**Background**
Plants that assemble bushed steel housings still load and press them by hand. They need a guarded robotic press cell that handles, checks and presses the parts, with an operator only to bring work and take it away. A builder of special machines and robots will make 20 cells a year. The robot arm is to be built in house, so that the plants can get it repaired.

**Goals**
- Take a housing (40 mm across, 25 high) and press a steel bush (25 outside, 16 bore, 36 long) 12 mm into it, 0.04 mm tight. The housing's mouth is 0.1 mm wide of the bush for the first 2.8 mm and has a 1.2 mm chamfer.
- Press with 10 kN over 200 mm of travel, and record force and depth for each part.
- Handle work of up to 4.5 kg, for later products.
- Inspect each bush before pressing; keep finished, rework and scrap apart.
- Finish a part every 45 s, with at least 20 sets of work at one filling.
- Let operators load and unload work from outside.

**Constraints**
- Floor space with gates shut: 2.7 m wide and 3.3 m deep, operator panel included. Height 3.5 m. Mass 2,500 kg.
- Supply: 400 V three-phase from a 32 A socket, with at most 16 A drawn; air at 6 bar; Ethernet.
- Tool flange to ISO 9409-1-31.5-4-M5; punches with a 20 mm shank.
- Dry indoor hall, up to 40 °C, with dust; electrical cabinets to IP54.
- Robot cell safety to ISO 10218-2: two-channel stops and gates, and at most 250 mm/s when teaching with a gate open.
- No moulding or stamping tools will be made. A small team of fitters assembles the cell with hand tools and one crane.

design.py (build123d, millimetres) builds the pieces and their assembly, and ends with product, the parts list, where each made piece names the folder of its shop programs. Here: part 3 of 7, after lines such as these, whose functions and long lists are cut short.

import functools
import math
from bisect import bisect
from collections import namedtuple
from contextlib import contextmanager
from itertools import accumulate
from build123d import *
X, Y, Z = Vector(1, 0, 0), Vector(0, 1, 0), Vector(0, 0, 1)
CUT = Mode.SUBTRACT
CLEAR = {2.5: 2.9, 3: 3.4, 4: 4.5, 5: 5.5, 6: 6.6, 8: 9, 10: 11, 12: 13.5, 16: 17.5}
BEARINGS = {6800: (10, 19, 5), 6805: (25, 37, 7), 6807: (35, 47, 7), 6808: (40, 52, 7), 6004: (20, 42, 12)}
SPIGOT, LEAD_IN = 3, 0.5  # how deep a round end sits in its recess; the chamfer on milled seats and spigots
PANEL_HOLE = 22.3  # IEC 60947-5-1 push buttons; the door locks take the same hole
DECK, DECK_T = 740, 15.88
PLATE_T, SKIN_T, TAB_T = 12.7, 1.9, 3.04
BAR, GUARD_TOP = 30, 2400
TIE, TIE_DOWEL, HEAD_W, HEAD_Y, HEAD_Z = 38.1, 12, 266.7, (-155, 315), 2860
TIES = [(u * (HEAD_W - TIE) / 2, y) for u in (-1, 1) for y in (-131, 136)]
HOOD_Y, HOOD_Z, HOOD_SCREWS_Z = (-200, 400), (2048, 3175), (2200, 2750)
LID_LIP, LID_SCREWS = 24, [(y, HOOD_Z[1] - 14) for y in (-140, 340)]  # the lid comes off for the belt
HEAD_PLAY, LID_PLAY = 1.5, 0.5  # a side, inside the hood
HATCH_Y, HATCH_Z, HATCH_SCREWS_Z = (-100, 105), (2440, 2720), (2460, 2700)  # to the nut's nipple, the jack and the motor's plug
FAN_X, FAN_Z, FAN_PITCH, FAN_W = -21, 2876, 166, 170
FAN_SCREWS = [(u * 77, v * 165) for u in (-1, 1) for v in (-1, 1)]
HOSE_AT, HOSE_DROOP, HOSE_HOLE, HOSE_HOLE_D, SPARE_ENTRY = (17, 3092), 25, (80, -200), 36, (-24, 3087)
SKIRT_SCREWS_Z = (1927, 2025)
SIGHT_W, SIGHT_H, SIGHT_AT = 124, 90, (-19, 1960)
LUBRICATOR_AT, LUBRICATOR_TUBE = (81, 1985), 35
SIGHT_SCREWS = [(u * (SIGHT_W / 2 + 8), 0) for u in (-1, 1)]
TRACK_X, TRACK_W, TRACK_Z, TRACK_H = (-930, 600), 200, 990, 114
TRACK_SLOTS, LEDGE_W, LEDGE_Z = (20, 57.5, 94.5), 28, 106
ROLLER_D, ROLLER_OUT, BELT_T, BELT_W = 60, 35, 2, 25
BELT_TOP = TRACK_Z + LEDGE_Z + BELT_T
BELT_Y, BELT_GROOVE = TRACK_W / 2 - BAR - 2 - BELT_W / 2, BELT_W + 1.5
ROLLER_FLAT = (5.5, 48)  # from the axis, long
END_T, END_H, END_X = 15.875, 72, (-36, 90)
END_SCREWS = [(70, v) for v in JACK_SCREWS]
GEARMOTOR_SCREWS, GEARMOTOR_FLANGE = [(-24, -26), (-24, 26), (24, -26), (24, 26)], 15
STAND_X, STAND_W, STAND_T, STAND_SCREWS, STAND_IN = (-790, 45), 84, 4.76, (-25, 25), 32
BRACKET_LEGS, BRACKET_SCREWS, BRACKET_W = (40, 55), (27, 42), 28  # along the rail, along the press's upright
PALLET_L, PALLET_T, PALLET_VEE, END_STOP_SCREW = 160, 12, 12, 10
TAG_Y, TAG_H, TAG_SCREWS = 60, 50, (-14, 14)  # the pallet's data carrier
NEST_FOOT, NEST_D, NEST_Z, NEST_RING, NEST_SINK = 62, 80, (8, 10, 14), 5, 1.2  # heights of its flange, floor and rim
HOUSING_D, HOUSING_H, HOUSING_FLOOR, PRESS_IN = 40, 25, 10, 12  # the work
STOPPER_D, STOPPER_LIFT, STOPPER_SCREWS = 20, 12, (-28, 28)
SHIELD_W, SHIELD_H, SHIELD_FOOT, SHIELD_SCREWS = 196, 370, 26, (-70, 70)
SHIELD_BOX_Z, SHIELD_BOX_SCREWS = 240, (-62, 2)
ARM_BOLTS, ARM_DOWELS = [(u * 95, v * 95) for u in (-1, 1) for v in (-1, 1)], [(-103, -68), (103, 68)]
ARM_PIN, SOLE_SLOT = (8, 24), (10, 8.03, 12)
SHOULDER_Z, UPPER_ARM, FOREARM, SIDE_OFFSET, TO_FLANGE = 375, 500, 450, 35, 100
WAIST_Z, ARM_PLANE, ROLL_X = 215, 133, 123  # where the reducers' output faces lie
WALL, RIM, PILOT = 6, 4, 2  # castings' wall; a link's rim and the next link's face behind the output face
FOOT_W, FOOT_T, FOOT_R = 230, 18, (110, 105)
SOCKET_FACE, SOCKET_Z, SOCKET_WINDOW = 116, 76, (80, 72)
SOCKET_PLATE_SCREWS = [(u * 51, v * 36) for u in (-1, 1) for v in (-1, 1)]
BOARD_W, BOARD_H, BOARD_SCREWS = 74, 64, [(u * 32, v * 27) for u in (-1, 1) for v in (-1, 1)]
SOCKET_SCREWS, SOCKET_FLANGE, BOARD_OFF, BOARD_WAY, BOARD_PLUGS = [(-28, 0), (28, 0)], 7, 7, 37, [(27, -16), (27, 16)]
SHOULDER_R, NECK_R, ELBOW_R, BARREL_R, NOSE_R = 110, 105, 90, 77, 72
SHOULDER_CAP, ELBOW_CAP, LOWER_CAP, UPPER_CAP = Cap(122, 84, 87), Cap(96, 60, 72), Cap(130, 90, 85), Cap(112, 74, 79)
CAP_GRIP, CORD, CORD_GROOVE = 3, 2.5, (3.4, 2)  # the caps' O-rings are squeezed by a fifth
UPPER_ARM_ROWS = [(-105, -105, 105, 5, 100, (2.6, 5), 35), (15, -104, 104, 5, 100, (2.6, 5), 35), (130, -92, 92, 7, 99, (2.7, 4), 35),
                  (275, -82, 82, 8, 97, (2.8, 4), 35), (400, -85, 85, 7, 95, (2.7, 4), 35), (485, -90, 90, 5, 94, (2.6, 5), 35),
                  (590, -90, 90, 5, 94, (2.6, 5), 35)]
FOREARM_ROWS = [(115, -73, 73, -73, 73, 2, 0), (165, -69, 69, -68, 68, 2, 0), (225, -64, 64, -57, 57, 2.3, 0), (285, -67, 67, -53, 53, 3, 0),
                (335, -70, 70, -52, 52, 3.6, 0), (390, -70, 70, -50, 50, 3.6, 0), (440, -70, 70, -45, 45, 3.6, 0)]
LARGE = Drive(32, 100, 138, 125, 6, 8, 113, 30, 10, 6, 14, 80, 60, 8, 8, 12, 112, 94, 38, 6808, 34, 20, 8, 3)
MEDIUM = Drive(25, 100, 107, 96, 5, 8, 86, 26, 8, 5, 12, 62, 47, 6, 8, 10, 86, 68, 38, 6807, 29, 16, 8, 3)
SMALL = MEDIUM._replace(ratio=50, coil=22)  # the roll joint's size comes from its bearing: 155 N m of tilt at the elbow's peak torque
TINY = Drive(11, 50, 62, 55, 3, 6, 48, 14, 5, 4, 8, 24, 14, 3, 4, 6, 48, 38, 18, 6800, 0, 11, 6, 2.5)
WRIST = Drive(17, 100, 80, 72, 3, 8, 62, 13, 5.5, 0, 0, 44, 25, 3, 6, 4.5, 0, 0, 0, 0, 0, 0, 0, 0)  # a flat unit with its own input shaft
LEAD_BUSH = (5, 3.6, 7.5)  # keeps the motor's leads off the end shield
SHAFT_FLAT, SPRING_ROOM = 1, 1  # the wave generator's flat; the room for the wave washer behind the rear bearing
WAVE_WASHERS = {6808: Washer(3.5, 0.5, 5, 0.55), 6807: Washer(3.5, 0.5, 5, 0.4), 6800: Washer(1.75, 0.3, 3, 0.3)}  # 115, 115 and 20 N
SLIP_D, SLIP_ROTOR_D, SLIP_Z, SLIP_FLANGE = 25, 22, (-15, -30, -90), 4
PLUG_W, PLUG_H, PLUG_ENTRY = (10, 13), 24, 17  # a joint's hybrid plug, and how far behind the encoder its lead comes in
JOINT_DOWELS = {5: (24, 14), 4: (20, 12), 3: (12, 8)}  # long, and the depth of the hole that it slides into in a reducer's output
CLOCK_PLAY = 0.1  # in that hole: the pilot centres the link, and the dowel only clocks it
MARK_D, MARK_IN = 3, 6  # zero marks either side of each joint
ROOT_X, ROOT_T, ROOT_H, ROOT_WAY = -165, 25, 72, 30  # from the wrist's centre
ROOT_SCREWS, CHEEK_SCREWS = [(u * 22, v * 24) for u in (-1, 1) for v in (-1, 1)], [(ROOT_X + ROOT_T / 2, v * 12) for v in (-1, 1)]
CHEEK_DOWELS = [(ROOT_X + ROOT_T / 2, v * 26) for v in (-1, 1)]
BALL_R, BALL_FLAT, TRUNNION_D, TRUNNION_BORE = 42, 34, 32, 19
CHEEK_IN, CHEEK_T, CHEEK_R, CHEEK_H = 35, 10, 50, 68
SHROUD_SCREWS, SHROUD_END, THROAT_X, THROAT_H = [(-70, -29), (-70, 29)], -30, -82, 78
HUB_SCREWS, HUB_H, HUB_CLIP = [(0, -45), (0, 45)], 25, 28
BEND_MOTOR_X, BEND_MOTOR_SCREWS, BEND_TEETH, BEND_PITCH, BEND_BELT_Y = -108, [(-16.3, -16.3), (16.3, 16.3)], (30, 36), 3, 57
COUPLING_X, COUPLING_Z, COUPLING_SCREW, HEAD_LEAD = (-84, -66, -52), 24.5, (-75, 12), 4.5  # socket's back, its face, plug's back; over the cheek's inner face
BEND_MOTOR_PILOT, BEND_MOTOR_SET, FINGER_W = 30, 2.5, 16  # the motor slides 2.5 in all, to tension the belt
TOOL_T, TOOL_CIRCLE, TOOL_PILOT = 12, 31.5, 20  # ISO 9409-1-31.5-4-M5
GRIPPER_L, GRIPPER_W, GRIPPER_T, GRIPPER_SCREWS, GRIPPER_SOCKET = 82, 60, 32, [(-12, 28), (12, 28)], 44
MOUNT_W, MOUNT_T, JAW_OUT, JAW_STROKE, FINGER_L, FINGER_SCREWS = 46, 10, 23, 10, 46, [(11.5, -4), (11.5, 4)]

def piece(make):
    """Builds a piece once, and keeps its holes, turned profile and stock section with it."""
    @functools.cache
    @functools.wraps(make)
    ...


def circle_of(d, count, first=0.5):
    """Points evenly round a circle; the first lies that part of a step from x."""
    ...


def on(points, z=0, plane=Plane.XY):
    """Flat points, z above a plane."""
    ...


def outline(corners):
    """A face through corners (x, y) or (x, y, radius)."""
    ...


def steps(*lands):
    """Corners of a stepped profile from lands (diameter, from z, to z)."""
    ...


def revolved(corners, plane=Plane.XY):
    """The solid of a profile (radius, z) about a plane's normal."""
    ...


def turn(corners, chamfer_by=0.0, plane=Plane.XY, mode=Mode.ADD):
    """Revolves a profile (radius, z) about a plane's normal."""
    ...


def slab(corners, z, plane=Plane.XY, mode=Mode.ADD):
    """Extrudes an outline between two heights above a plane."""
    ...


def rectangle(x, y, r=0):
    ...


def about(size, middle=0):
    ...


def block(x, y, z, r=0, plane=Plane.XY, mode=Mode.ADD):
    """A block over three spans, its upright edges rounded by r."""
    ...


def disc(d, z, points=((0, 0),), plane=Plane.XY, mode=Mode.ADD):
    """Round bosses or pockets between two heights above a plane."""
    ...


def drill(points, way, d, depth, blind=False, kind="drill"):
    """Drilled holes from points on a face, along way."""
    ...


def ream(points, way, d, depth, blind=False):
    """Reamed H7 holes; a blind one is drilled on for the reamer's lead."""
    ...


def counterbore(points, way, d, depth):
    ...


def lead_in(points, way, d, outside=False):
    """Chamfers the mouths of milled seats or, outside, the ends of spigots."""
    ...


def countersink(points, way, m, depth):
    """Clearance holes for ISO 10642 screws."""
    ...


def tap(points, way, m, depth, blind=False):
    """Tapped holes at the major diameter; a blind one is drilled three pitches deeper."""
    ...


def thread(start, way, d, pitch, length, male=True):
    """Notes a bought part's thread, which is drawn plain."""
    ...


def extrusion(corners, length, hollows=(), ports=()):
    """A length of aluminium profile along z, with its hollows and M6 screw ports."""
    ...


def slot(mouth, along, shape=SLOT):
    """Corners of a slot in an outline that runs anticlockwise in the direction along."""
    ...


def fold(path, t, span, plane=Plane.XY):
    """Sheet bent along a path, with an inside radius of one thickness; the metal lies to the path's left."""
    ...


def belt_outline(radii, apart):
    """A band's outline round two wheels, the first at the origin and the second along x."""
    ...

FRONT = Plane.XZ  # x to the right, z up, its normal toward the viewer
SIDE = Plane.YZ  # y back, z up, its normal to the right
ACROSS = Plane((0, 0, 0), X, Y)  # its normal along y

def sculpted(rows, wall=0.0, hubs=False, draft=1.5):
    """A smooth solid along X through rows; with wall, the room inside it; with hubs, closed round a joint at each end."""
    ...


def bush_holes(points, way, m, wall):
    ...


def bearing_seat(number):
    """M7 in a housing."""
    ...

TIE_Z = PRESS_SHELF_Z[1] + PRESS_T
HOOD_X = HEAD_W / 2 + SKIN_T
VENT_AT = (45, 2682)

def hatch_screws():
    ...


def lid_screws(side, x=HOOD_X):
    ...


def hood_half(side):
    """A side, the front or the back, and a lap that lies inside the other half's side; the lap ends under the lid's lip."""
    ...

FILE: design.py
@piece
def make_hood_front():
    """Front and right side."""
    with BuildPart() as part:
        hood_half(1)
        face = FRONT.offset(-HOOD_Y[0])
        for v in (-0.5, 0.5):
            block(about(126, FAN_X), about(126, FAN_Z + v * FAN_PITCH), (-SKIN_T, 0), 3, face, CUT)
        drill(on([HOSE_AT], 0, face), Y, 32.4, SKIN_T)
        drill(on([SPARE_ENTRY], 0, face), Y, PANEL_HOLE, SKIN_T)
        drill([(FAN_X + u, HOOD_Y[0], FAN_Z + v) for u, v in FAN_SCREWS], Y, CLEAR[4], SKIN_T)
        block(HATCH_Y, HATCH_Z, (HOOD_X - SKIN_T, HOOD_X), 10, SIDE, CUT)
        drill(on(hatch_screws(), HOOD_X, SIDE), -X, CLEAR[5], SKIN_T)
    return part.part


@piece
def make_hood_rear():
    """Back and left side."""
    vent = [p for ring in (1, 2, 3) for p in circle_of(30 * ring, 6 * ring)] + [(0, 0)]
    with BuildPart() as part:
        hood_half(-1)
        drill([(-HOOD_X, VENT_AT[0] + u, VENT_AT[1] + v) for u, v in vent], X, 9, SKIN_T)
    return part.part


@piece
def make_hood_hatch():
    with BuildPart() as part:
        block((TIES[0][1] - 14, TIES[1][1] + 14), (HATCH_Z[0] - 14, HATCH_Z[1] + 14), (0, SKIN_T), 6)
        drill(on(hatch_screws()), Z, CLEAR[5], SKIN_T)
    return part.part


@piece
def make_blanking_plug():
    with BuildPart() as part:
        turn(steps((0, -10), (22, -10, 0), (28, 0, 10), (0, 10)), 0.8)
        thread((0, 0, 0), -Z, 22, 1.5, 10)
    return part.part


@piece
def make_hood_lid():
    with BuildPart() as part:
        x, top = HEAD_W / 2 - LID_PLAY, HOOD_Z[1]
        fold([(x, top - LID_LIP), (x, top), (-x, top), (-x, top - LID_LIP)], SKIN_T, (2 * SKIN_T + 0.2 - HOOD_Y[1], -HOOD_Y[0] - 2 * SKIN_T - 0.2), FRONT)
        for side in (-1, 1):
            bush_holes(lid_screws(side, x), X * -side, 5, SKIN_T)
    return part.part


@piece
def make_fan_frame():
    with BuildPart() as part:
        block(about(FAN_W), about(2 * FAN_PITCH + 14), (0, 8), 5)
        for v in (-0.5, 0.5):
            block(about(122), about(122, v * FAN_PITCH), (-38, 0), 6)
            block(about(128), about(128, v * FAN_PITCH), (2, 8), 3, mode=CUT)
            disc(114, (-38, 2), [(0, v * FAN_PITCH)], mode=CUT)
            disc(44, (-36, -6), [(0, v * FAN_PITCH)])
            block(about(118), about(6, v * FAN_PITCH), (-36, -30))
            block(about(6), about(118, v * FAN_PITCH), (-36, -30))
        drill(on(FAN_SCREWS), Z, CLEAR[4], 8)
    return part.part


@piece
def make_fan_grille():
    with BuildPart() as part:
        block(about(128), about(128), (2, 7), 3)
        for k in range(11):
            block(about(116), about(4, 11 * (k - 5)), (2, 7), mode=CUT)
    return part.part


def skirt_screws():
    return [(x, z) for x, _ in TIES[::2] for z in SKIRT_SCREWS_Z]


@piece
def make_skirt():
    with BuildPart() as part:
        block(about(HEAD_W), (TIE_Z + 1, HOOD_Z[0] + 30), (0, TAB_T), 3)
        block(about(SIGHT_W, SIGHT_AT[0]), about(SIGHT_H, SIGHT_AT[1]), (0, TAB_T), 8, mode=CUT)
        drill(on(skirt_screws() + [LUBRICATOR_AT]), Z, CLEAR[5], TAB_T)
        drill([(LUBRICATOR_AT[0], LUBRICATOR_AT[1] - LUBRICATOR_TUBE, 0)], Z, 14, TAB_T)
        drill([(SIGHT_AT[0] + u, SIGHT_AT[1] + v, TAB_T) for u, v in SIGHT_SCREWS], -Z, CLEAR[4], TAB_T)
    return part.part


@piece
def make_sight_glass():
    with BuildPart() as part:
        block(about(SIGHT_W + 32), about(SIGHT_H + 12), (0, 3), 8)
        drill(on(SIGHT_SCREWS), Z, CLEAR[4], 3)
    return part.part


@piece
def make_cable_chain(length):
    """Hangs down from its top bracket at y = 0; z stands off the upright."""
    with BuildPart() as part:
        block(about(40), (-12, 15), (0, 8), 3)
        block(about(40), (-20, -10), (0, 40))
        block(about(44), (-length, -12), (30, 72))
        for y in range(30, length - 20, 44):
            block(about(52), (-y - 30, -y), (24, 78), 6, Plane.XY)
        block(about(34), (-length, -12), (38, 66), mode=CUT)
        drill([(0, 0, 0)], Z, CLEAR[5], 8)
    return part.part


# ================================================================ conveyor
@piece
def make_track():
    """Side rail with a ledge that carries the belt; x points inward, y up."""
    low = LEDGE_Z - 4
    corners = [(0, 0), (BAR, 0), (BAR, low), (BAR + LEDGE_W, low), (BAR + LEDGE_W, LEDGE_Z), (BAR, LEDGE_Z), (BAR, TRACK_H), (0, TRACK_H),
               *(p for z in TRACK_SLOTS[::-1] for p in slot((0, z), (0, -1)))]
    with BuildPart() as part:
        extrusion(corners, TRACK_X[1] - TRACK_X[0], [rectangle((12, BAR - 3), (3 + 37 * k, 37 * (k + 1))) for k in range(3)])
    return part.part


@piece
def make_track_stand():
    """The rail's outer face is y = 0; its foot points inward."""
    high = TRACK_Z + TRACK_SLOTS[0] - DECK
    with BuildPart() as part:
        fold([(-STAND_T, high + 16), (-STAND_T, 0), (STAND_IN + 18, 0)], STAND_T, about(STAND_W), SIDE)
        drill([(u, 0, high) for u in STAND_SCREWS], -Y, CLEAR[5], STAND_T)
        drill([(u, STAND_IN, 0) for u in STAND_SCREWS], Z, CLEAR[8], STAND_T)
    return part.part


@piece
def make_track_bracket():
    """Ties a rail, whose face is y = 0, to an upright of the press, whose face is x = 0"""
    with BuildPart() as part:
        fold([(0, BRACKET_LEGS[1]), (0, 0), (BRACKET_LEGS[0], 0)], STAND_T, about(BRACKET_W))
        drill([(BRACKET_SCREWS[0], 0, 0)], Y, CLEAR[5], STAND_T)
        drill([(0, BRACKET_SCREWS[1], 0)], X, CLEAR[5] + 1.5, STAND_T)
    return part.part


@piece
def make_end_plate():
    """Its nuts slide in the rail's slots; at the drive end a jack screw pushes it out, to tension the belt."""
    _, outside, wide = BEARINGS[6004]
    with BuildPart() as part:
        block(END_X, about(END_H), (0, END_T), 8)
        disc(bearing_seat(6004), (0, wide), mode=CUT)
        lead_in([(0, 0, 0)], Z, bearing_seat(6004))
        disc(outside - 6, (0, END_T), mode=CUT)
        drill(on(END_SCREWS), Z, CLEAR[5], END_T)
        counterbore(on(END_SCREWS, END_T), -Z, 9.5, END_T - 8)
        tap(on(GEARMOTOR_SCREWS), Z, 5, END_T)
        for side in (-1, 1):
            tap([(END_STOP_SCREW, side * END_H / 2, END_T / 2)], Y * -side, 5, 9, blind=True)
    return part.part


@piece
def make_end_stop():
    """Lies across both end plates, over the roller: it stops the pallet and covers the belts' nip."""
    with BuildPart() as part:
        block((-5, ROLLER_OUT), about(TRACK_W + 2 * END_T), (0, STAND_T), 3)
        drill([(END_STOP_SCREW, v * (TRACK_W + END_T) / 2, 0) for v in (-1, 1)], Z, CLEAR[5], STAND_T)
    return part.part


@piece
def make_roller(driven):
    inner, outer = about(BELT_GROOVE, BELT_Y)
    neck, end, rim = TRACK_W / 2, TRACK_W / 2 + BEARINGS[6004][2], ROLLER_D + 3
    half = [(rim, 0, inner), (ROLLER_D, inner, outer), (rim, outer, outer + 4), (26.5, outer + 4, neck), (20.01, neck, end)]
    tail = [(13.97, end, end + 52), (0, end + 52)] if driven else [(0, end)]
    with BuildPart() as part:
        turn(steps((0, -end), *((d, -b, -a) for d, a, b in half[:0:-1]), (rim, -inner, inner), *half[1:], *tail), 0.7)
        if driven:
            block((ROLLER_FLAT[0], 8), about(14), (end + 52 - ROLLER_FLAT[1], end + 52), mode=CUT)
    return part.part


@piece
def make_gearmotor():
    """Worm gear with a hollow output; the motor hangs toward y."""
    with BuildPart() as part:
        block(about(74), (-38, 52), (0, 50), 8)
        disc(78, (50, 190), [(0, -43)], Plane((0, 0, 0), X, Y))
        block((-60, -30), (85, 150), (18, 68), 4)
        disc(30.2, (0, 50), mode=CUT)
        drill(on(GEARMOTOR_SCREWS), Z, CLEAR[5], GEARMOTOR_FLANGE)
        counterbore(on(GEARMOTOR_SCREWS, GEARMOTOR_FLANGE), Z, 10, 50 - GEARMOTOR_FLANGE)
    return part.part


@piece
def make_gearmotor_output():
    with BuildPart() as part:
        turn(steps((30, 0.5, 49.5), (14, 49.5, 0.5)), 0.4)
        block((ROLLER_FLAT[0] + 0.02, 7.5), about(10), (0.5, 49.5))
    return part.part


@piece
def make_pallet():
    """The belts push its vee onto the stopper's rod, which centres it under the punch."""
    (back, front), (near, far) = about(PALLET_L), about(TRACK_W - 2 * BAR - 0.6)
    with BuildPart() as part:
        slab([(back, near, 10), (front, near, 10), (front, -PALLET_VEE), (front - PALLET_VEE, 0, 8.5), (front, PALLET_VEE), (front, far, 10),
              (back, far, 10)], (0, PALLET_T))
        disc(NEST_D + 0.2, (NEST_Z[0] - NEST_RING, PALLET_T), mode=CUT)
        disc(NEST_FOOT + 0.2, (0, PALLET_T), mode=CUT)
        tap([(u, TAG_Y, PALLET_T) for u in TAG_SCREWS], -Z, 5, PALLET_T)
    return part.part


@piece
def make_nest():
    """Floats in the pallet on a foam ring: the ram sinks it onto the anvil, so belts and rails carry only the ring's 100 N."""
    flange, floor, rim = NEST_Z
    with BuildPart() as part:
        turn(steps((0, 0), (NEST_FOOT, 0, flange), (NEST_D, flange, rim), (HOUSING_D + 0.2, rim, floor), (0, floor)), 0.8)
    return part.part


STOPPER_DROP, STOPPER_LOW = (62, 105), 120


@piece
def make_stopper_plate():
    with BuildPart() as part:
        block(about(78), (-STOPPER_LOW, 14), (0, STAND_T), 5)
        drill([(u, -v, 0) for u in STOPPER_SCREWS for v in (0, *STOPPER_DROP)], Z, CLEAR[5], STAND_T)
    return part.part


@piece
def make_finger_guard():
    """Stands in front of the anvil and of the conveyor's drive; its face is y = 0, its foot points forward."""
    with BuildPart() as part:
        fold([(-SHIELD_FOOT - 14, 0), (0, 0), (0, SHIELD_H)], TAB_T, about(SHIELD_W), SIDE)
        drill([(u, -SHIELD_FOOT, 0) for u in SHIELD_SCREWS], Z, CLEAR[8], TAB_T)
        drill([(u, 0, SHIELD_BOX_Z) for u in SHIELD_BOX_SCREWS], -Y, CLEAR[5], TAB_T)
    return part.part


@piece
def make_stopper_body():
    """About the rod's axis, at the height of the lowest slot."""
    with BuildPart() as part:
        block(about(74), (-TRACK_W / 2, 24), (-STOPPER_LOW, -45), 4)
        disc(STOPPER_D + 0.1, (20 - STOPPER_LOW, -45), mode=CUT)
        tap([(u, -TRACK_W / 2, -v) for u in STOPPER_SCREWS for v in STOPPER_DROP], Y, 5, 12)
    return part.part


@piece
def make_stopper_rod():
    with BuildPart() as part:
        low, top = 20 - STOPPER_LOW, BELT_TOP - TRACK_Z - TRACK_SLOTS[0] - 2
        turn(steps((0, low), (STOPPER_D, low, top), (0, top)), 1.5)
    return part.part


@piece
def make_air_unit():
    with BuildPart() as part:
        block(about(42), (-60, 12), (0, 8), 3)
        block(about(42), (-70, -22), (8, 46), 5)
        turn([(0, 70), (17, 70), (17, 135, 10), (4, 140), (4, 152), (0, 152)], plane=Plane((0, 0, 27), X, -Y))
        drill([(0, 0, 0)], Z, CLEAR[5], 8)
    return part.part


# ================================================================ arm: joint cartridges
def levels(j):
    """Heights in a cartridge, down from its output face."""
    wide = BEARINGS[j.bearing][2]
    back = -j.nose_l - j.flange_t
    coil = back - 8 - wide
    end = coil - j.coil - 4
    shield = end + 0.5 - wide
    Levels = namedtuple("Levels", "back seat front_bearing coil end rear_bearing shield brake encoder")
    return Levels(back, back - j.seat_t, back - 6, coil, end, end + 3, shield, shield - j.brake, shield - j.brake - j.encoder)


def race(number):
    """The outside of a bearing's inner ring."""
    bore, outside, _ = BEARINGS[number]
    return bore + 0.32 * (outside - bore)


def rotor_seat(j):
    return math.floor(2 * race(j.bearing)) / 2


def air_gap(j):
    return round(max(0.6 * j.stator, rotor_seat(j) + 9.5))


def case_screws(j):
    return circle_of(j.circle, j.bolts)


def case_dowel(j):
    """Clocks the cartridge in its seat."""
    return [(j.circle / 2, 0)]

def output_screws(j):
    return circle_of(j.out_circle, j.out_bolts)


def output_dowel(j):
    return [(j.out_circle / 2, 0)]


def dowel_d(j):
    return {8: 5, 6: 4, 4: 3, 3: 3}[j.out_bolt]


def earth_screw(j):
    return (j.housing + j.stator) / 4, 0


def shield_screws(j):
    return circle_of((j.housing + j.stator) / 2, 4) + [earth_screw(j)]


def generator_top(j):
    return -0.55 * (j.nose_l + j.flange_t) - 2


def shaft_flat(j):
    """From the axis."""
    return (BEARINGS[j.bearing][0] - 1) / 2 - SHAFT_FLAT


def sliding_seat(number):
    """G7 in a housing."""
    return BEARINGS[number][1] + 0.025


def washer_bore(number):
    """Of a wave washer, and of the end shield's floor that bears it."""
    return BEARINGS[number][1] - 0.5 - 2 * WAVE_WASHERS[number].wide


def encoder_screws(j):
    return circle_of(j.stator - 13, 2)


def lead_ways(j):
    """Where the motor's and the brake's leads come through to the plug."""
    return [(j.stator / 2 - 6, -2.5), (j.stator / 2 - 6, 2.5)]


@piece
def make_reducer_case(j):
    """Circular spline and outer race of the crossed roller bearing."""
    back = -j.nose_l - j.flange_t
    spigot = [(j.out + 8, back, back - 3)] if j.housing else []
    with BuildPart() as part:
        turn(steps((j.nose, -RIM, -j.nose_l), (j.flange, -j.nose_l, back), *spigot, (j.out + 0.2, back - 3 * bool(spigot), -RIM)), 0.4)
        drill(on(case_screws(j), -j.nose_l), -Z, CLEAR[j.bolt], j.flange_t)
        drill(on(case_dowel(j), -j.nose_l), -Z, dowel_d(j) + 0.03, j.flange_t)
    return part.part


@piece
def make_reducer_output(j):
    """Output flange and flexspline cup; the hollow sizes carry a sleeve that keeps the harness off the rotor."""
    back, floor = -j.nose_l - j.flange_t, -0.55 * (j.nose_l + j.flange_t)
    if j.bore:
        end = levels(j).encoder - 1
        inside = [(j.bore - 1, floor, end), (j.bore - 3, end, 0)]
    else:
        inside = [(0, floor, 0)]
    with BuildPart() as part:
        turn(steps((j.out, 0, back), (j.out - 2, back, floor), *inside), 0.4)
        tap(on(output_screws(j)), -Z, j.out_bolt, -floor - 1)
        drill(on(output_dowel(j)), -Z, dowel_d(j) + CLOCK_PLAY, JOINT_DOWELS[dowel_d(j)][1])
    return part.part


@piece
def make_wave_generator(j):
    back, top = -j.nose_l - j.flange_t, generator_top(j)
    with BuildPart() as part:
        if j.housing:
            turn(steps((j.out - 2.4, top, back), (BEARINGS[j.bearing][0] - 1, back, top)), 0.4)
            block((shaft_flat(j) + 0.02, shaft_flat(j) + 1.5), about(2 * math.sqrt(BEARINGS[j.bearing][0] * SHAFT_FLAT)), (back + 0.5, top - 0.5))
        else:
            turn(steps((0, top), (j.out - 2.4, top, back), (12, back, back - 5.5), (8, back - 5.5, back - 14.5), (0, back - 14.5)), 0.3)
            block((3, 5), about(8), (back - 14.5, back - 5.5), mode=CUT)
    return part.part


@piece
def make_motor_housing(j):
    z, outside = levels(j), BEARINGS[j.bearing][1]
    with BuildPart() as part:
        turn(steps((j.flange, z.back, z.seat), (round(0.999 * j.housing, 2), z.seat, z.end), (j.stator + 0.06, z.end, z.coil),
                   (j.stator - 4, z.coil, z.coil + 2),
                   (sliding_seat(j.bearing), z.coil + 2, z.front_bearing), (outside - 4, z.front_bearing, z.back - 3.5),
                   (j.out + 8.04, z.back - 3.5, z.back)), 0.4)
        drill(on(case_screws(j), z.back), -Z, CLEAR[j.bolt], j.seat_t)
        ream(on(case_dowel(j), z.back), -Z, dowel_d(j) + 0.03, j.seat_t)
        tap(on(shield_screws(j), z.end), Z, j.small, 9, blind=True)
    return part.part


@piece
def make_end_shield(j):
    z, wide = levels(j), BEARINGS[j.bearing][2]
    floor = z.rear_bearing - wide - SPRING_ROOM
    with BuildPart() as part:
        turn(steps((j.stator, z.rear_bearing, z.end), (j.housing - 0.5, z.end, z.shield), (washer_bore(j.bearing), z.shield, floor),
                   (sliding_seat(j.bearing), floor, z.rear_bearing)), 0.4)
        drill(on(shield_screws(j), z.shield), Z, CLEAR[j.small], z.end - z.shield)
        drill(on(lead_ways(j)[:1], z.shield), Z, LEAD_BUSH[0], z.rear_bearing - z.shield)
    return part.part


@piece
def make_wave_washer(number):
    """At its free height: it preloads the rotor's bearings by the floating ring of the rear one."""
    wide, t, waves, squeeze = WAVE_WASHERS[number]
    bore, rise = washer_bore(number), (SPRING_ROOM + squeeze - t) / 2
    rims = [Edge.make_spline([Vector(x, y, rise * (1 - math.cos(waves * math.atan2(y, x)))) for x, y in circle_of(d, 8 * waves, 0)], periodic=True,
                             parameters=list(range(8 * waves + 1))) for d in (bore + 2 * wide, bore)]
    with BuildPart() as part:
        add(Solid.extrude(Face.make_surface_from_curves(*rims), Z * t))
    return part.part


@piece
def make_rotor_shaft(j):
    """Bearings and brake hub are pressed on; the magnet ring and the encoder ring are bonded; the wave generator slides onto a flat."""
    z, d, top = levels(j), BEARINGS[j.bearing][0], generator_top(j)
    with BuildPart() as part:
        turn(steps((d - 1.03, top, z.back), (d + 0.01, z.back, z.coil + 2), (rotor_seat(j) - 0.04, z.coil + 2, z.rear_bearing),
                   (d + 0.01, z.rear_bearing, z.shield - 0.5), (d - 0.97, z.shield - 0.5, z.brake - 1), (d - 2.03, z.brake - 1, z.encoder),
                   (j.bore, z.encoder, top)), 0.2)
        block((shaft_flat(j), d), about(d), (z.back, top), mode=CUT)
    return part.part


@piece
def make_stator(j):
    z = levels(j)
    with BuildPart() as part:
        turn(steps((j.stator, z.coil, z.coil - j.coil), (air_gap(j) + 1, z.coil - j.coil, z.coil)), 0.8)
    return part.part


@piece
def make_rotor(j):
    z = levels(j)
    with BuildPart() as part:
        turn(steps((air_gap(j), z.coil - 3, z.coil - j.coil + 3), (rotor_seat(j), z.coil - j.coil + 3, z.coil - 3)), 0.4)
    return part.part


@piece
def make_brake(j):
    """Magnet, springs and armature of a spring-applied brake."""
    z, d = levels(j), BEARINGS[j.bearing][0]
    with BuildPart() as part:
        turn(steps((j.housing - 0.5, z.shield, z.shield - 3), (j.stator - 2, z.shield - 3, z.brake), (d + 4, z.brake, z.shield - 3.7),
                   (j.stator - 17, z.shield - 3.7, z.shield)), 0.4)
        drill(on(shield_screws(j), z.shield), -Z, CLEAR[j.small], 3)
        drill(on(lead_ways(j)[:1], z.shield), -Z, 3.5, j.brake)
        tap(on(encoder_screws(j), z.brake), Z, j.small, 7)
    return part.part


@piece
def make_brake_disc(j):
    z, d = levels(j), BEARINGS[j.bearing][0]
    with BuildPart() as part:
        turn(steps((j.stator - 18, z.shield - 0.5, z.shield - 3.5), (d + 3, z.shield - 3.5, z.brake + 1), (d - 1, z.brake + 1, z.shield - 0.5)), 0.3)
    return part.part


@piece
def make_encoder(j):
    """With a keyed socket on its back for the joint's hybrid lead; in the wrist's head, where no finger reaches, the lead is potted in."""
    z, d, x = levels(j), BEARINGS[j.bearing][0], lead_ways(j)[0][0]
    with BuildPart() as part:
        turn(steps((j.stator - 4, z.brake, z.encoder), (d + 6, z.encoder, z.brake)), 0.4)
        drill(on(encoder_screws(j), z.brake), -Z, CLEAR[j.small], j.encoder)
        drill(on(lead_ways(j), z.brake), -Z, 3.5, j.encoder)
        block(about(PLUG_W[0], x), about(PLUG_W[1]), (z.encoder - PLUG_H, z.encoder), 1.5)
        if j is not TINY:
            block(about(2, x + PLUG_W[0] / 2), about(2), (z.encoder - PLUG_H, z.encoder - 12))
    return part.part


@piece
def make_encoder_ring(j):
    z, d = levels(j), BEARINGS[j.bearing][0]
    with BuildPart() as part:
        turn(steps((d + 5, z.brake - 1, z.encoder), (d - 2, z.encoder, z.brake - 1)), 0.3)
    return part.part


@piece
def make_slip_ring():
    """Its flange bridges the sleeve's end and stands on the encoder; its leads come out of the recess."""
    back, (_, front, floor) = levels(SMALL).encoder, SLIP_Z
    end, feet = back - SLIP_FLANGE, encoder_screws(SMALL)
    with BuildPart() as part:
        block(about(10), about(2 * feet[0][1] + 9), (end, back - 1.5), 4)
        disc(7, (back - 1.5, back), feet)
        turn(steps((0, end), (SLIP_D + 7, end, back - 1.5), (SLIP_D, back - 1.5, front), (10.1, front, front - 30), (0, front - 30)), 0.4)
        disc(SLIP_D - 1.6, (end, floor), mode=CUT)
        drill(on(feet, back), -Z, CLEAR[SMALL.small], SLIP_FLANGE)
    return part.part


@piece
def make_slip_ring_rotor():
    face, front, _ = SLIP_Z
    with BuildPart() as part:
        turn(steps((0, front - 29.8), (10, front - 29.8, front + 0.5), (SLIP_ROTOR_D, front + 0.5, face), (0, face)), 0.4)
    return part.part


@piece
def make_seal(j):
    """V-ring, stretched over the reducer's nose; its lip presses on the next link's face."""
    r, lip = j.nose / 2, 0.8 - PILOT
    free = round(0.975 * r, 1)
    with BuildPart() as part:
        turn([(free, -9), (r + 4, -9), (r + 4, -6), (r + 2, -5.5), (r + 5.5, lip), (r + 4, lip), (free, -5)])
    return part.part


# ================================================================ arm: castings and covers
# Each casting is a skin less a room. With stock they are the foundry's pattern and core, whose prints run out through the openings.
PRINT, STOCK = 20, 2


def drafted(skin, r, stock, *ends):
    """A skin whose ends lie across the parting: as cast, each falls away from it in two slopes. Each end's x is the pull."""
    gable = [(-r, stock), (0, stock + 0.02 * r), (r, stock), (r, 3 * stock), (-r, 3 * stock)]
    return skin - [end * Solid.extrude(FRONT.offset(-r) * outline(gable), Y * -2 * r) for end in ends] if stock else skin


def core_print(r, z, stock, way=1):
    """Corners that end an opening of radius r at z; as cast they run on into a tapered print."""
    return [(r, z), (r - 1, z + way * PRINT), (0, z + way * PRINT)] if stock else [(r, z), (0, z)]


def seat_room(j, r, stock, plane):
    """The mouth of a link round a reducer, and the bore in its deck that centres the cartridge."""
    seat, boss = levels(j).seat, j.flange / 2 + 2
    return revolved([(0, seat - j.deck - 1), (j.housing / 2 - stock, seat - j.deck - 1), (j.housing / 2 - stock, seat + stock), (boss, seat + stock),
                     (boss, seat - 3, 2), (r, seat - 3, 3), *core_print(r, 2.5 * stock - RIM + 1, stock)], plane)


def cap_room(cap, stock, plane, draft=0):
    """An access opening, and the pocket that its cap lies in."""
    return revolved([(0, cap.seat - 20), (cap.opening / 2, cap.seat - 20), (cap.opening / 2, cap.seat + stock),
                     (cap.d / 2 - stock, cap.seat + stock, stock),
                     *core_print(cap.d / 2 - (1 + draft) * stock, cap.seat + 25 - PRINT / 2 * bool(stock), stock)], plane)


def cap_boss(cap, plane):
    r = cap.d / 2 + WALL
    return revolved([(0, cap.seat - 11), (r, cap.seat - 11, 4), (r, cap.seat + 40), (0, cap.seat + 40)], plane)


def cap_screws(cap):
    return circle_of((cap.d + cap.opening) / 2, 4)


def cable_bore(j):
    return j.out_circle - 2 * j.out_bolt - 4


def mount_pad(j, plane):
    """The pad inside a link that the screws of a reducer's output bear on."""
    r = j.out / 2 + 2
    return revolved([(0, -10), (r + 5, -10), (r + 5, j.grip - 4), (r, j.grip), (0, j.grip)], plane)


def mount_way(j, stock, plane):
    return revolved([*core_print(cable_bore(j) / 2, -PILOT - stock, stock, -1)[::-1], (cable_bore(j) / 2, j.grip + 5), (0, j.grip + 5)], plane)


def mount(j, plane):
    """Pilot, dowel and screw holes where a link sits on a reducer's output."""
    disc(j.out + 0.04, (-PILOT, 0), plane=plane, mode=CUT)
    lead_in(on([(0, 0)], -PILOT, plane), plane.z_dir, j.out + 0.04)
    drill(on(output_screws(j), 0, plane), plane.z_dir, CLEAR[j.out_bolt], j.grip)
    ream(on(output_dowel(j), 0, plane), plane.z_dir, dowel_d(j), j.grip)


def seat_holes(j, plane):
    lead_in(on([(0, 0)], levels(j).seat, plane), -plane.z_dir, j.housing)
    tap(on(case_screws(j), levels(j).seat, plane), -plane.z_dir, j.bolt, j.deck)
    ream(on(case_dowel(j), levels(j).seat, plane), -plane.z_dir, dowel_d(j), j.deck)


def zero_marks(points, way):
    """A joint is at its zero when the two pins of a gauge enter the marks either side of it; its encoder is set there."""
    drill(points, way, MARK_D, 2.5, blind=True)


def cap_holes(cap, plane):
    tap(on(cap_screws(cap), cap.seat, plane), -plane.z_dir, 4, 6.2, blind=True)


def ring_bore(cap):
    return cap.opening + 4


def cap_from(skin, cap, plane):
    """A cover that carries the skin on over an opening."""
    add(skin & revolved(steps((0, cap.seat), (cap.d - 0.6, cap.seat, cap.seat + 40), (0, cap.seat + 40)), plane))
    turn([(0, cap.seat), (cap.opening / 2 - 2, cap.seat), (cap.opening / 4, cap.seat + 8), (0, cap.seat + 9)], plane=plane, mode=CUT)
    inner, outer = about(2 * CORD_GROOVE[0], ring_bore(cap) + CORD)
    turn(steps((outer, cap.seat, cap.seat + CORD_GROOVE[1]), (inner, cap.seat + CORD_GROOVE[1], cap.seat)), plane=plane, mode=CUT)
    drill(on(cap_screws(cap), cap.seat, plane), plane.z_dir, CLEAR[4], CAP_GRIP)
    counterbore(on(cap_screws(cap), cap.seat + CAP_GRIP, plane), plane.z_dir, 8.5, 25)


def blended(a, b, radius):
    """Two bodies of revolution with a fillet along the line where they meet."""
    both = (a + b).solid()
    return both.fillet(radius, [e for e in both.edges() if e.geom_type == GeomType.BSPLINE])


WAIST_SEAT = Plane.XY.offset(WAIST_Z)
SOCKET = Plane((0, SOCKET_FACE, SOCKET_Z), -X, Y)


@functools.cache
def foot_skin(stock=0):
    top, low = WAIST_Z - RIM + stock, -stock
    flange = Solid.extrude_taper(Pos(0, 0, low) * outline(rectangle(about(FOOT_W), about(FOOT_W), 22)), Z * (FOOT_T - low), 2)
    barrel = revolved([(0, 1), (FOOT_R[0] + 3, 1), (FOOT_R[0] + 3, FOOT_T - 1), (FOOT_R[0] - 0.5, FOOT_T + 6, 8), (FOOT_R[1], WAIST_Z - RIM),
                       *([(FOOT_R[1] - 0.1, top)] if stock else []), (0, top)])
    boss = Solid.extrude(Plane.XZ.offset(-60) * outline([(-63, low), (63, low), (60, SOCKET_Z + 50, 10), (-60, SOCKET_Z + 50, 10)]),
                         Y * (SOCKET_FACE - 60 + 3 * stock))
    if stock:
        boss &= Solid.extrude(SIDE.offset(-70) * outline([(0, low), (SOCKET_FACE + 2 * stock, low), (SOCKET_FACE + 0.8 * stock, 130), (0, 130)]),
                              X * 140)
    return flange + barrel + boss


@functools.cache
def foot_room(stock=0):
    under = WAIST_Z + levels(LARGE).seat - LARGE.deck
    r = FOOT_R[0] - WALL
    barrel = revolved([(0, -1 - PRINT), (r - 2 * bool(stock), -1 - PRINT), (r, -1 - stock), (r - 4, under, 5), (0, under)])
    bay = Solid.extrude(Plane.XZ.offset(-60) * outline(rectangle(about(SOCKET_WINDOW[0] + 6), about(SOCKET_WINDOW[1] + 6, SOCKET_Z), 10)),
                        Y * (SOCKET_FACE - 60 - WALL))
    return barrel + bay + seat_room(LARGE, FOOT_R[1] - WALL, stock, WAIST_SEAT)


def sole_slot():
    first, second = on(ARM_DOWELS)
    long, wide, _ = SOLE_SLOT
    return Plane(second, second - first, Z) * outline(rectangle(about(long), about(wide), wide / 2))


@piece
def make_foot():
    with BuildPart() as part:
        add(foot_skin() - foot_room())
        block(about(SOCKET_WINDOW[0]), about(SOCKET_WINDOW[1]), (-WALL - 1, 1), 8.5, SOCKET, CUT)
        seat_holes(LARGE, WAIST_SEAT)
        zero_marks([(0, FOOT_R[1] + 0.3, WAIST_Z - RIM - MARK_IN)], -Y)
        drill(on(ARM_BOLTS), Z, CLEAR[12], FOOT_T)
        counterbore(on(ARM_BOLTS, FOOT_T + 1), -Z, 22, 3)
        ream(on(ARM_DOWELS), Z, SOLE_SLOT[1], FOOT_T + 1)
        extrude(sole_slot(), SOLE_SLOT[2], Z, mode=CUT)
        tap(on(SOCKET_PLATE_SCREWS, 0, SOCKET), -Y, 4, 9, blind=True)
    return part.part


SHOULDER_SEAT, SHOULDER_MOUNT = ACROSS.offset(ARM_PLANE), Plane.XY.offset(WAIST_Z - SHOULDER_Z)


@functools.cache
def shoulder_skin(stock=0):
    face, rim, more = WAIST_Z - SHOULDER_Z - PILOT, ARM_PLANE - RIM, 2.5 * stock
    barrel = revolved([(0, -SHOULDER_R), (SHOULDER_R, -SHOULDER_R, SHOULDER_R), (SHOULDER_R, rim + more), (0, rim + more)], Plane((0, 0, 0), Z, Y))
    neck = revolved([(0, face - more), (NECK_R, face - more), (NECK_R, 0), (0, 0)], Plane((0, 0, 0), -Y, Z))
    return drafted(blended(barrel, neck, 14), SHOULDER_R + 1, stock, Plane((0, 0, face), X, -Z), Plane((0, rim, 0), X, Y))


@functools.cache
def shoulder_room(stock=0):
    r, behind = SHOULDER_R - WALL, ARM_PLANE + levels(LARGE).seat - LARGE.deck
    floor = WAIST_Z - SHOULDER_Z + LARGE.grip - 4
    barrel = revolved([(0, -r), (r, -r, r), (r, behind, 4), (0, behind)], Plane((0, 0, 0), Z, Y))
    neck = revolved([(0, floor), (NECK_R - WALL, floor, 6), (NECK_R - WALL, -5), (0, -5)], Plane((0, 0, 0), -Y, Z))
    neck -= Solid.make_box(300, 100, 300, Plane((-150, behind - 1, -SHOULDER_R - 3))) & Solid.make_cylinder(SHOULDER_R + 1, 200, ACROSS)
    room = barrel + neck - cap_boss(SHOULDER_CAP, Plane.XY) - mount_pad(LARGE, SHOULDER_MOUNT)
    return room + seat_room(LARGE, r - 9, stock, SHOULDER_SEAT) + cap_room(SHOULDER_CAP, stock, Plane.XY) + mount_way(LARGE, stock, SHOULDER_MOUNT)


@piece
def make_shoulder():
    with BuildPart() as part:
        add(shoulder_skin() - shoulder_room())
        mount(LARGE, SHOULDER_MOUNT)
        seat_holes(LARGE, SHOULDER_SEAT)
        zero_marks([(-NECK_R - 0.3, 0, WAIST_Z - SHOULDER_Z - PILOT + MARK_IN), (-SHOULDER_R - 0.3, ARM_PLANE - RIM - MARK_IN, 0)], X)
        cap_holes(SHOULDER_CAP, Plane.XY)
    return part.part


@piece
def make_shoulder_cap():
    with BuildPart() as part:
        cap_from(shoulder_skin(), SHOULDER_CAP, Plane.XY)
    return part.part


ARM_ENDS = [(LARGE, LOWER_CAP, Plane.XY.offset(PILOT), Plane.XY, 96),
            (MEDIUM, UPPER_CAP, Plane((UPPER_ARM, 0, PILOT)), Plane((UPPER_ARM, 0, 0)), BARREL_R)]
ARM_EARTH = (-LARGE.out_circle / 2, 0)  # the upper arm holds no motor, and has an earth screw of its own


@functools.cache
def upper_arm_loft():
    return sculpted(UPPER_ARM_ROWS, hubs=True)


@functools.cache
def upper_arm_skin(stock=0):
    bosses = [revolved([(0, -stock), (r - 0.1 * stock, -stock), (r + 2.6, 26), (0, 26)], plane) for _, _, _, plane, r in ARM_ENDS]
    return upper_arm_loft() + bosses


@functools.cache
def upper_arm_room(stock=0):
    room = sculpted(UPPER_ARM_ROWS, WALL - 1, hubs=True)
    for j, cap, output, plane, _ in ARM_ENDS:
        room = room - cap_boss(cap, plane) - mount_pad(j, output) + cap_room(cap, stock, plane, 0.3) + mount_way(j, stock, output)
    return room


@piece
def make_upper_arm():
    with BuildPart() as part:
        add(upper_arm_skin() - upper_arm_room())
        for j, cap, output, plane, _ in ARM_ENDS:
            mount(j, output)
            cap_holes(cap, plane)
        zero_marks([(plane.origin.X, -r - 0.8, MARK_IN - 1) for *_, plane, r in ARM_ENDS], Y)
        tap([(*ARM_EARTH, PILOT)], Z, 4, LARGE.grip)
    return part.part


@piece
def make_arm_cap(end):
    with BuildPart() as part:
        cap_from(upper_arm_loft(), ARM_ENDS[end][1], ARM_ENDS[end][3])
    return part.part


ELBOW_SEAT, ELBOW_MOUNT, ELBOW_BACK = ACROSS.offset(ARM_PLANE - SIDE_OFFSET), Plane((ROLL_X, 0, 0), Y, -X), Plane((0, 0, 0), -Y, -X)
LENGTHWISE, ELBOW_CARTRIDGE = Plane((0, 0, 0), -Y, X), Plane(ELBOW_SEAT.origin, -Z, Y)


def ball_profile(r, nose, end):
    """Corners of a ball that runs out into a cone, whose radius is nose at end."""
    lean = math.asin(r / math.hypot(nose, end)) - math.atan2(nose, end)
    return [(0, -r), (r * math.tan(math.pi / 4 + lean / 2), -r, r)]


@functools.cache
def elbow_skin(stock=0):
    face, rim, more = ROLL_X + PILOT, ARM_PLANE - SIDE_OFFSET - RIM, 2.5 * stock
    pod = revolved([*ball_profile(ELBOW_R, NOSE_R, face), (NOSE_R, face), *([(NOSE_R, face + more)] if stock else []), (0, face + more)], LENGTHWISE)
    barrel = revolved(steps((0, 0), (2 * BARREL_R, 0, rim + more), (0, rim + more)), Plane((0, 0, 0), -X, Y))
    return drafted(blended(pod, barrel, 14), BARREL_R + 1, stock, Plane((face, 0, 0), Z, X), Plane((0, rim, 0), Z, Y))


@functools.cache
def elbow_room(stock=0):
    floor, behind = ROLL_X - SMALL.grip + 4, ARM_PLANE - SIDE_OFFSET + levels(MEDIUM).seat - MEDIUM.deck
    pod = revolved([*ball_profile(ELBOW_R - WALL, NOSE_R - WALL + 1, floor), (NOSE_R - WALL + 1, floor, 5), (0, floor)], LENGTHWISE)
    room = pod - Solid.make_cylinder(BARREL_R, 100, ACROSS.offset(behind)) - cap_boss(ELBOW_CAP, ELBOW_BACK) - mount_pad(SMALL, ELBOW_MOUNT)
    return room + seat_room(MEDIUM, BARREL_R - WALL, stock, ELBOW_SEAT) + cap_room(ELBOW_CAP, stock, ELBOW_BACK) + mount_way(SMALL, stock, ELBOW_MOUNT)


@piece
def make_elbow():
    with BuildPart() as part:
        add(elbow_skin() - elbow_room())
        mount(SMALL, ELBOW_MOUNT)
        seat_holes(MEDIUM, ELBOW_CARTRIDGE)
        zero_marks([(0, ARM_PLANE - SIDE_OFFSET - RIM - MARK_IN, BARREL_R + 0.3), (ROLL_X + PILOT - MARK_IN, 0, NOSE_R + 1.3)], -Z)
        cap_holes(ELBOW_CAP, ELBOW_BACK)
    return part.part


@piece
def make_elbow_cap():
    with BuildPart() as part:
        cap_from(elbow_skin(), ELBOW_CAP, ELBOW_BACK)
    return part.part


FOREARM_END, WRIST_PILOT = FOREARM + ROOT_X, 40
TOOL_GLAND_X = 245


@functools.cache
def forearm_loft():
    return sculpted(FOREARM_ROWS)


@functools.cache
def forearm_skin(stock=0):
    rim, more = ROLL_X + RIM, 2.5 * stock
    skin = forearm_loft() & Solid.make_cylinder(85, FOREARM_END - rim + 2 * more, SIDE.offset(rim - more))
    return drafted(skin, 75, stock, Plane((rim, 0, 0), Z, -X), Plane((FOREARM_END, 0, 0), Z, X))


@functools.cache
def forearm_room(stock=0):
    behind = ROLL_X - levels(SMALL).seat + SMALL.deck
    room = sculpted(FOREARM_ROWS, WALL - 1) & Solid.make_cylinder(85, FOREARM_END - 10 - behind, SIDE.offset(behind))
    way = revolved([(0, FOREARM_END - 15), (WRIST_PILOT / 2 - stock, FOREARM_END - 15), *core_print(WRIST_PILOT / 2 - stock, FOREARM_END + 5, stock)],
                   SIDE)
    return room + seat_room(SMALL, NOSE_R - 9, stock, ELBOW_MOUNT) + way


@piece
def make_forearm():
    with BuildPart() as part:
        add(forearm_skin() - forearm_room())
        seat_holes(SMALL, ELBOW_MOUNT)
        zero_marks([(ROLL_X + RIM + MARK_IN, 0, NOSE_R - 0.3)], -Z)
        lead_in([(FOREARM_END, 0, 0)], -X, WRIST_PILOT)
        tap(on(ROOT_SCREWS, FOREARM_END, SIDE), -X, 5, 10)
        drill([(TOOL_GLAND_X, 0, -60)], Z, 8, 16)
    return part.part


# ================================================================ arm: wrist, about its centre, x along the forearm
BEND_SEAT = Plane((0, BALL_FLAT - PILOT, 0), X, -Y)


@piece
def make_wrist_root():
    with BuildPart() as part:
        block(about(2 * CHEEK_IN), about(ROOT_H), (ROOT_X, ROOT_X + ROOT_T), 2, SIDE)
        disc(WRIST_PILOT - 0.05, (ROOT_X - SPIGOT, ROOT_X), plane=SIDE)
        lead_in([(ROOT_X - SPIGOT, 0, 0)], X, WRIST_PILOT - 0.05, outside=True)
        disc(ROOT_WAY, (ROOT_X - SPIGOT, ROOT_X + ROOT_T), plane=SIDE, mode=CUT)
        drill(on(ROOT_SCREWS, ROOT_X + ROOT_T, SIDE), -X, CLEAR[5], ROOT_T)
        counterbore(on(ROOT_SCREWS, ROOT_X + ROOT_T, SIDE), -X, 9.5, 10)
        for side in (-1, 1):
            tap([(x, side * CHEEK_IN, z) for x, z in CHEEK_SCREWS], Y * -side, 5, 12, blind=True)
            ream([(x, side * CHEEK_IN, z) for x, z in CHEEK_DOWELS], Y * -side, 5, 6, blind=True)
    return part.part


def cheek():
    """What both cheeks share, lying flat with the outer face up."""
    waist = -math.sqrt(CHEEK_R ** 2 - (CHEEK_H / 2) ** 2)
    block((ROOT_X + 0.5, waist + 10), about(CHEEK_H), (0, CHEEK_T), 3)
    disc(2 * CHEEK_R, (0, CHEEK_T))


def cheek_holes():
    countersink(on(CHEEK_SCREWS, CHEEK_T), -Z, 5, CHEEK_T)
    ream(on(CHEEK_DOWELS, CHEEK_T), -Z, 5.03, CHEEK_T)
    tap(on(SHROUD_SCREWS, CHEEK_T), -Z, 4, CHEEK_T)
    tap(on(HUB_SCREWS, CHEEK_T), -Z, 3, CHEEK_T)


def waist_edges(part):
    return [e for e in part.edges().filter_by(Axis.Z) if abs(abs(e.center().Y) - CHEEK_H / 2) < 0.01 and e.center().X > -CHEEK_R]


@piece
def make_drive_cheek():
    with BuildPart() as part:
        cheek()
        fillet(waist_edges(part), 10)
        disc(WRIST.nose + 0.04, (0, CHEEK_T), mode=CUT)
        disc(BEND_MOTOR_PILOT + BEND_MOTOR_SET, (0, CHEEK_T), [(BEND_MOTOR_X, 0)], mode=CUT)
        lead_in([(0, 0, CHEEK_T)], -Z, WRIST.nose + 0.04)
        lead_in([(BEND_MOTOR_X, 0, 0)], Z, BEND_MOTOR_PILOT + BEND_MOTOR_SET)
        cheek_holes()
        tap(on(case_screws(WRIST), CHEEK_T), -Z, WRIST.bolt, CHEEK_T)
        ream(on(case_dowel(WRIST), CHEEK_T), -Z, dowel_d(WRIST), CHEEK_T)
        drill([(BEND_MOTOR_X + u, v, CHEEK_T) for u, v in BEND_MOTOR_SCREWS], -Z, 4 + BEND_MOTOR_SET, CHEEK_T)
    return part.part


@piece
def make_idle_cheek():
    with BuildPart() as part:
        cheek()
        fillet(waist_edges(part), 10)
        disc(bearing_seat(6805), (0, BEARINGS[6805][2]), mode=CUT)
        lead_in([(0, 0, 0)], Z, bearing_seat(6805))
        disc(BEARINGS[6805][1] - 4, (0, CHEEK_T), mode=CUT)
        block((ROOT_X + ROOT_T - 1, BEND_MOTOR_X + 23), about(46), (0, CHEEK_T), 5.5, mode=CUT)
        cheek_holes()
        tap(on([COUPLING_SCREW], CHEEK_T), -Z, 3, CHEEK_T)
        zero_marks([(CHEEK_R + 0.3, 0, CHEEK_T / 2)], -X)
    return part.part


@piece
def make_coupling():
    """A keyed socket with its plug latched in; the plug, 14 across its corners, passes the trunnion's bore."""
    back, face, end = COUPLING_X
    with BuildPart() as part:
        block((back, face), about(14), (CHEEK_T, COUPLING_Z + 5), 1)
        block(about(10, COUPLING_SCREW[0]), (0, COUPLING_SCREW[1] + 5), (CHEEK_T, CHEEK_T + 4), 2)
        drill(on([COUPLING_SCREW], CHEEK_T), Z, CLEAR[3], 4)
        block(about(11), about(9, COUPLING_Z), (face, end), 1, SIDE)
    return part.part


@piece
def make_trunnion():
    """Hollow, for the lead of the last joint; pressed into the head."""
    bore, _, wide = BEARINGS[6805]
    with BuildPart() as part:
        turn(steps((TRUNNION_D + 0.03, -7, 0), (TRUNNION_D + 4, 0, 0.6), (28.5, 0.6, 1), (bore + 0.01, 1, 1 + wide), (TRUNNION_BORE, 1 + wide, -7)), 0.3)
    return part.part


HEAD_FACE, HEAD_FLOOR = TO_FLANGE - TOOL_T + levels(TINY).seat, -20
FLANGE_CARTRIDGE = Plane((0, 0, TO_FLANGE - TOOL_T), Y, Z)


@piece
def make_wrist_head():
    """The tilting body, along z: a ball with two flats that holds the last joint's cartridge."""
    nose = TINY.flange / 2 + 1
    with BuildPart() as part:
        turn([*ball_profile(BALL_R, nose, HEAD_FACE - 8), (nose, HEAD_FACE - 8), (nose, HEAD_FACE), (TINY.housing / 2, HEAD_FACE),
              (TINY.housing / 2, HEAD_FLOOR), (0, HEAD_FLOOR)], 0.4)
        for side in (-1, 1):
            block(about(100), about(20, side * (BALL_FLAT + 10)), about(100), mode=CUT)
        disc(WRIST.out + 0.04, (-PILOT, 0), plane=BEND_SEAT, mode=CUT)
        disc(TRUNNION_D, (WRIST.grip, 2 * BALL_FLAT), plane=BEND_SEAT, mode=CUT)
        lead_in([(0, BALL_FLAT, 0)], -Y, WRIST.out + 0.04)
        lead_in([(0, -BALL_FLAT, 0)], Y, TRUNNION_D)
        drill(on(output_screws(WRIST), 0, BEND_SEAT), -Y, CLEAR[WRIST.out_bolt], WRIST.grip)
        ream(on(output_dowel(WRIST), 0, BEND_SEAT), -Y, dowel_d(WRIST), WRIST.grip)
        tap(on(circle_of(TINY.circle, TINY.bolts, 0), HEAD_FACE), -Z, TINY.bolt, 9, blind=True)
        ream(on(case_dowel(TINY), levels(TINY).seat, FLANGE_CARTRIDGE), -Z, dowel_d(TINY), 6, blind=True)
        zero_marks([(0, -nose - 0.3, HEAD_FACE - 4)], Y)
    return part.part


@piece
def make_shroud():
    """Half of the forearm's skin round the wrist's motor and belt; the other half is the same piece turned over."""
    throat = [(THROAT_X - 12, -58), (THROAT_X, -44, 10), (THROAT_X, 44, 10), (THROAT_X - 12, 58), (20, 58), (20, -58)]
    out = CHEEK_IN + CHEEK_T
    with BuildPart() as part:
        add(Pos(-FOREARM, 0, 0) * forearm_loft() & Solid.make_box(SHROUD_END - ROOT_X - 0.4, 80, 140, Plane((ROOT_X + 0.4, 0.2, -70))))
        slab(throat, (-1, CHEEK_IN), ACROSS, CUT)
        block((ROOT_X, THROAT_X - 8), about(ROOT_H + 2), (-1, out), plane=ACROSS, mode=CUT)
        block((ROOT_X, 0), about(CHEEK_H + 1), (-1, out), plane=ACROSS, mode=CUT)
        block(about(SKIN_T + 0.3, THROAT_X - 3.5), about(THROAT_H + 0.3), (-1, CHEEK_IN), plane=ACROSS, mode=CUT)
        slab([(-55, -CHEEK_H / 2), (-20, -42), (-20, 42), (-55, CHEEK_H / 2)], (CHEEK_IN - 1, out), ACROSS, CUT)
        block((ROOT_X + 14, 0), about(46), (out - 1, 65), 6, ACROSS, CUT)
        disc(2 * CHEEK_R + 1, (0, 80), plane=ACROSS, mode=CUT)
        drill(on(SHROUD_SCREWS, out, ACROSS), Y, CLEAR[4], 10)
        counterbore(on(SHROUD_SCREWS, out + 10, ACROSS), Y, 8, 20)
    return part.part


@piece
def make_throat_plate():
    """Shuts the room between the cheeks; the shrouds' grooves hold it."""
    with BuildPart() as part:
        block(about(2 * CHEEK_IN - 0.3), about(THROAT_H), about(SKIN_T), 1)
    return part.part


@piece
def make_hub_cap():
    with BuildPart() as part:
        turn([(CHEEK_R, 0), (CHEEK_R, 22.5, 4), (20, HUB_H, 60), (0, HUB_H), (0, 21), (20, 21), (WRIST.flange / 2 + 0.6, 17), (WRIST.flange / 2 + 0.6, 0)])
        block((-CHEEK_R - 1, 0), about(38), (0, 19.5), mode=CUT)
        block(about(14), about(9), (HUB_H - 1, HUB_CLIP + 3), 2)  # a clip holds the gripper's lead on the bend axis
        disc(4, about(14), [(0, HUB_CLIP)], SIDE, CUT)
        block(about(14), about(3), (HUB_CLIP, HUB_CLIP + 3), mode=CUT)
        drill(on(HUB_SCREWS), Z, CLEAR[3], 12)
        counterbore(on(HUB_SCREWS, 12), Z, 6.2, 14)
    return part.part


@piece
def make_tool_flange():
    """ISO 9409-1-31.5-4-M5."""
    with BuildPart() as part:
        turn(steps((44, -PILOT, TOOL_T), (TOOL_PILOT, TOOL_T, TINY.grip), (0, TINY.grip, 0), (TINY.out + 0.04, 0, -PILOT)), 0.4)
        drill(on(output_screws(TINY)), Z, CLEAR[TINY.out_bolt], TINY.grip)
        ream(on(output_dowel(TINY)), Z, dowel_d(TINY), TINY.grip)
        tap(on(circle_of(TOOL_CIRCLE, 4), TOOL_T), -Z, 5, TOOL_T + PILOT)
        ream([(TOOL_CIRCLE / 2, 0, TOOL_T)], -Z, 5, 6, blind=True)
        zero_marks([(0, -22.3, MARK_IN - PILOT)], Y)
    return part.part


@piece
def make_gripper_mount():
    with BuildPart() as part:
        block(about(MOUNT_W), about(48), (0, MOUNT_T), 6)
        block(about(36), (GRIPPER_T / 2, 24), (MOUNT_T, 36))
        disc(TOOL_PILOT - 0.04, (-SPIGOT, 0))
        lead_in([(0, 0, -SPIGOT)], Z, TOOL_PILOT - 0.04, outside=True)
        drill(on(circle_of(TOOL_CIRCLE, 4), MOUNT_T), -Z, CLEAR[5], MOUNT_T)
        counterbore(on(circle_of(TOOL_CIRCLE, 4), MOUNT_T), -Z, 9, 5.5)
        ream([(TOOL_CIRCLE / 2, 0, 0)], Z, 5.03, MOUNT_T)
        drill([(x, 24, z) for x, z in GRIPPER_SCREWS], -Y, CLEAR[4], 24 - GRIPPER_T / 2)
    return part.part


@piece
def make_gripper():
    top = MOUNT_T + GRIPPER_L
    with BuildPart() as part:
        block(about(GRIPPER_W), about(GRIPPER_T), (MOUNT_T, top), 4)
        block(about(GRIPPER_W), about(16.2), (top - 8, top), mode=CUT)
        disc(9, (GRIPPER_T / 2, GRIPPER_T / 2 + 10), [(0, GRIPPER_SOCKET)], Plane((0, 0, 0), -X, Y))
        tap([(x, GRIPPER_T / 2, z) for x, z in GRIPPER_SCREWS], -Y, 4, 10)
    return part.part


@piece
def make_jaw():
    with BuildPart() as part:
        block((-8, 16), about(16), (-13.9, 0), 1)
        tap(on(FINGER_SCREWS), -Z, 3, 8)
    return part.part


@piece
def make_finger():
    with BuildPart() as part:
        slab([(0, 0), (16, 0), (16, 6), (5.6, 6, 3), (4.5, FINGER_L), (0, FINGER_L)], about(FINGER_W), FRONT)
        drill(on(FINGER_SCREWS), Z, CLEAR[3], 6)
    return part.part


@piece
def make_bend_motor():
    with BuildPart() as part:
        block(about(40), about(40), (-85, 0), 4)
        disc(BEND_MOTOR_PILOT, (0, 2.5))
        disc(8.2, (-40, 2.5), mode=CUT)
        tap(on(BEND_MOTOR_SCREWS), -Z, 4, 9)
    return part.part


@piece
def make_bend_motor_shaft():
    with BuildPart() as part:
        turn(steps((0, -39.8), (8, -39.8, 29), (0, 29)), 0.4)
        block((3, 5), about(8), (15, 29), mode=CUT)
    return part.part


def tip_radius(teeth, pitch):
    return teeth * pitch / (2 * math.pi) - pitch / 10


def toothed(teeth, pitch, z):
    """The toothed rim of a timing pulley."""
    r, step = tip_radius(teeth, pitch), 2 * math.pi / teeth
    tooth = [(-0.19, r), (0.19, r), (0.36, r - 0.4 * pitch), (0.64, r - 0.4 * pitch)]
    slab([(radius * math.cos((k + f) * step), radius * math.sin((k + f) * step)) for k in range(teeth) for f, radius in tooth], z)


@piece
def make_bend_pulley(teeth):
    with BuildPart() as part:
        toothed(teeth, BEND_PITCH, (0.7, 7.3))
        for z in ((0, 0.7), (7.3, 8)):
            disc(2 * tip_radius(teeth, BEND_PITCH) + 3, z)
        disc(8.03, (0, 8), mode=CUT)
        block((3.02, 4.2), about(6), (0, 8))
    return part.part


@piece
def make_belt(radii, apart, t, wide):
    with BuildPart() as part:
        extrude(belt_outline([r + t for r in radii], apart), wide, Z)
        extrude(belt_outline(radii, apart), wide, Z, mode=CUT)
    return part.part


@piece
def make_socket_plate():
    with BuildPart() as part:
        block(about(116), about(88), (0, TAB_T), 7)
        disc(BOARD_WAY - 1, (0, TAB_T), mode=CUT)
        drill(on(SOCKET_PLATE_SCREWS, TAB_T), -Z, CLEAR[4], TAB_T)
        tap(on(BOARD_SCREWS, TAB_T), -Z, 3, TAB_T)
        drill(on(SOCKET_SCREWS, TAB_T), -Z, CLEAR[4], TAB_T)
    return part.part


@piece
def make_arm_socket():
    with BuildPart() as part:
        block(about(68), about(46), (0, SOCKET_FLANGE), 5)
        turn(steps((0, -TAB_T), (BOARD_WAY - 1.5, -TAB_T, 0), (42, 0, 30), (36, 30, 55), (0, 55)), 1)
        drill(on(SOCKET_SCREWS), Z, CLEAR[4], SOCKET_FLANGE)
    return part.part


@piece
def make_foot_board():
    """Shares the 24 V out to the six brakes."""
    with BuildPart() as part:
        block(about(BOARD_W), about(BOARD_H), (0, 1.6), 4)
        disc(BOARD_WAY, (0, 1.6), mode=CUT)
        drill(on(BOARD_SCREWS, 1.6), -Z, 3.2, 1.6)
    return part.part
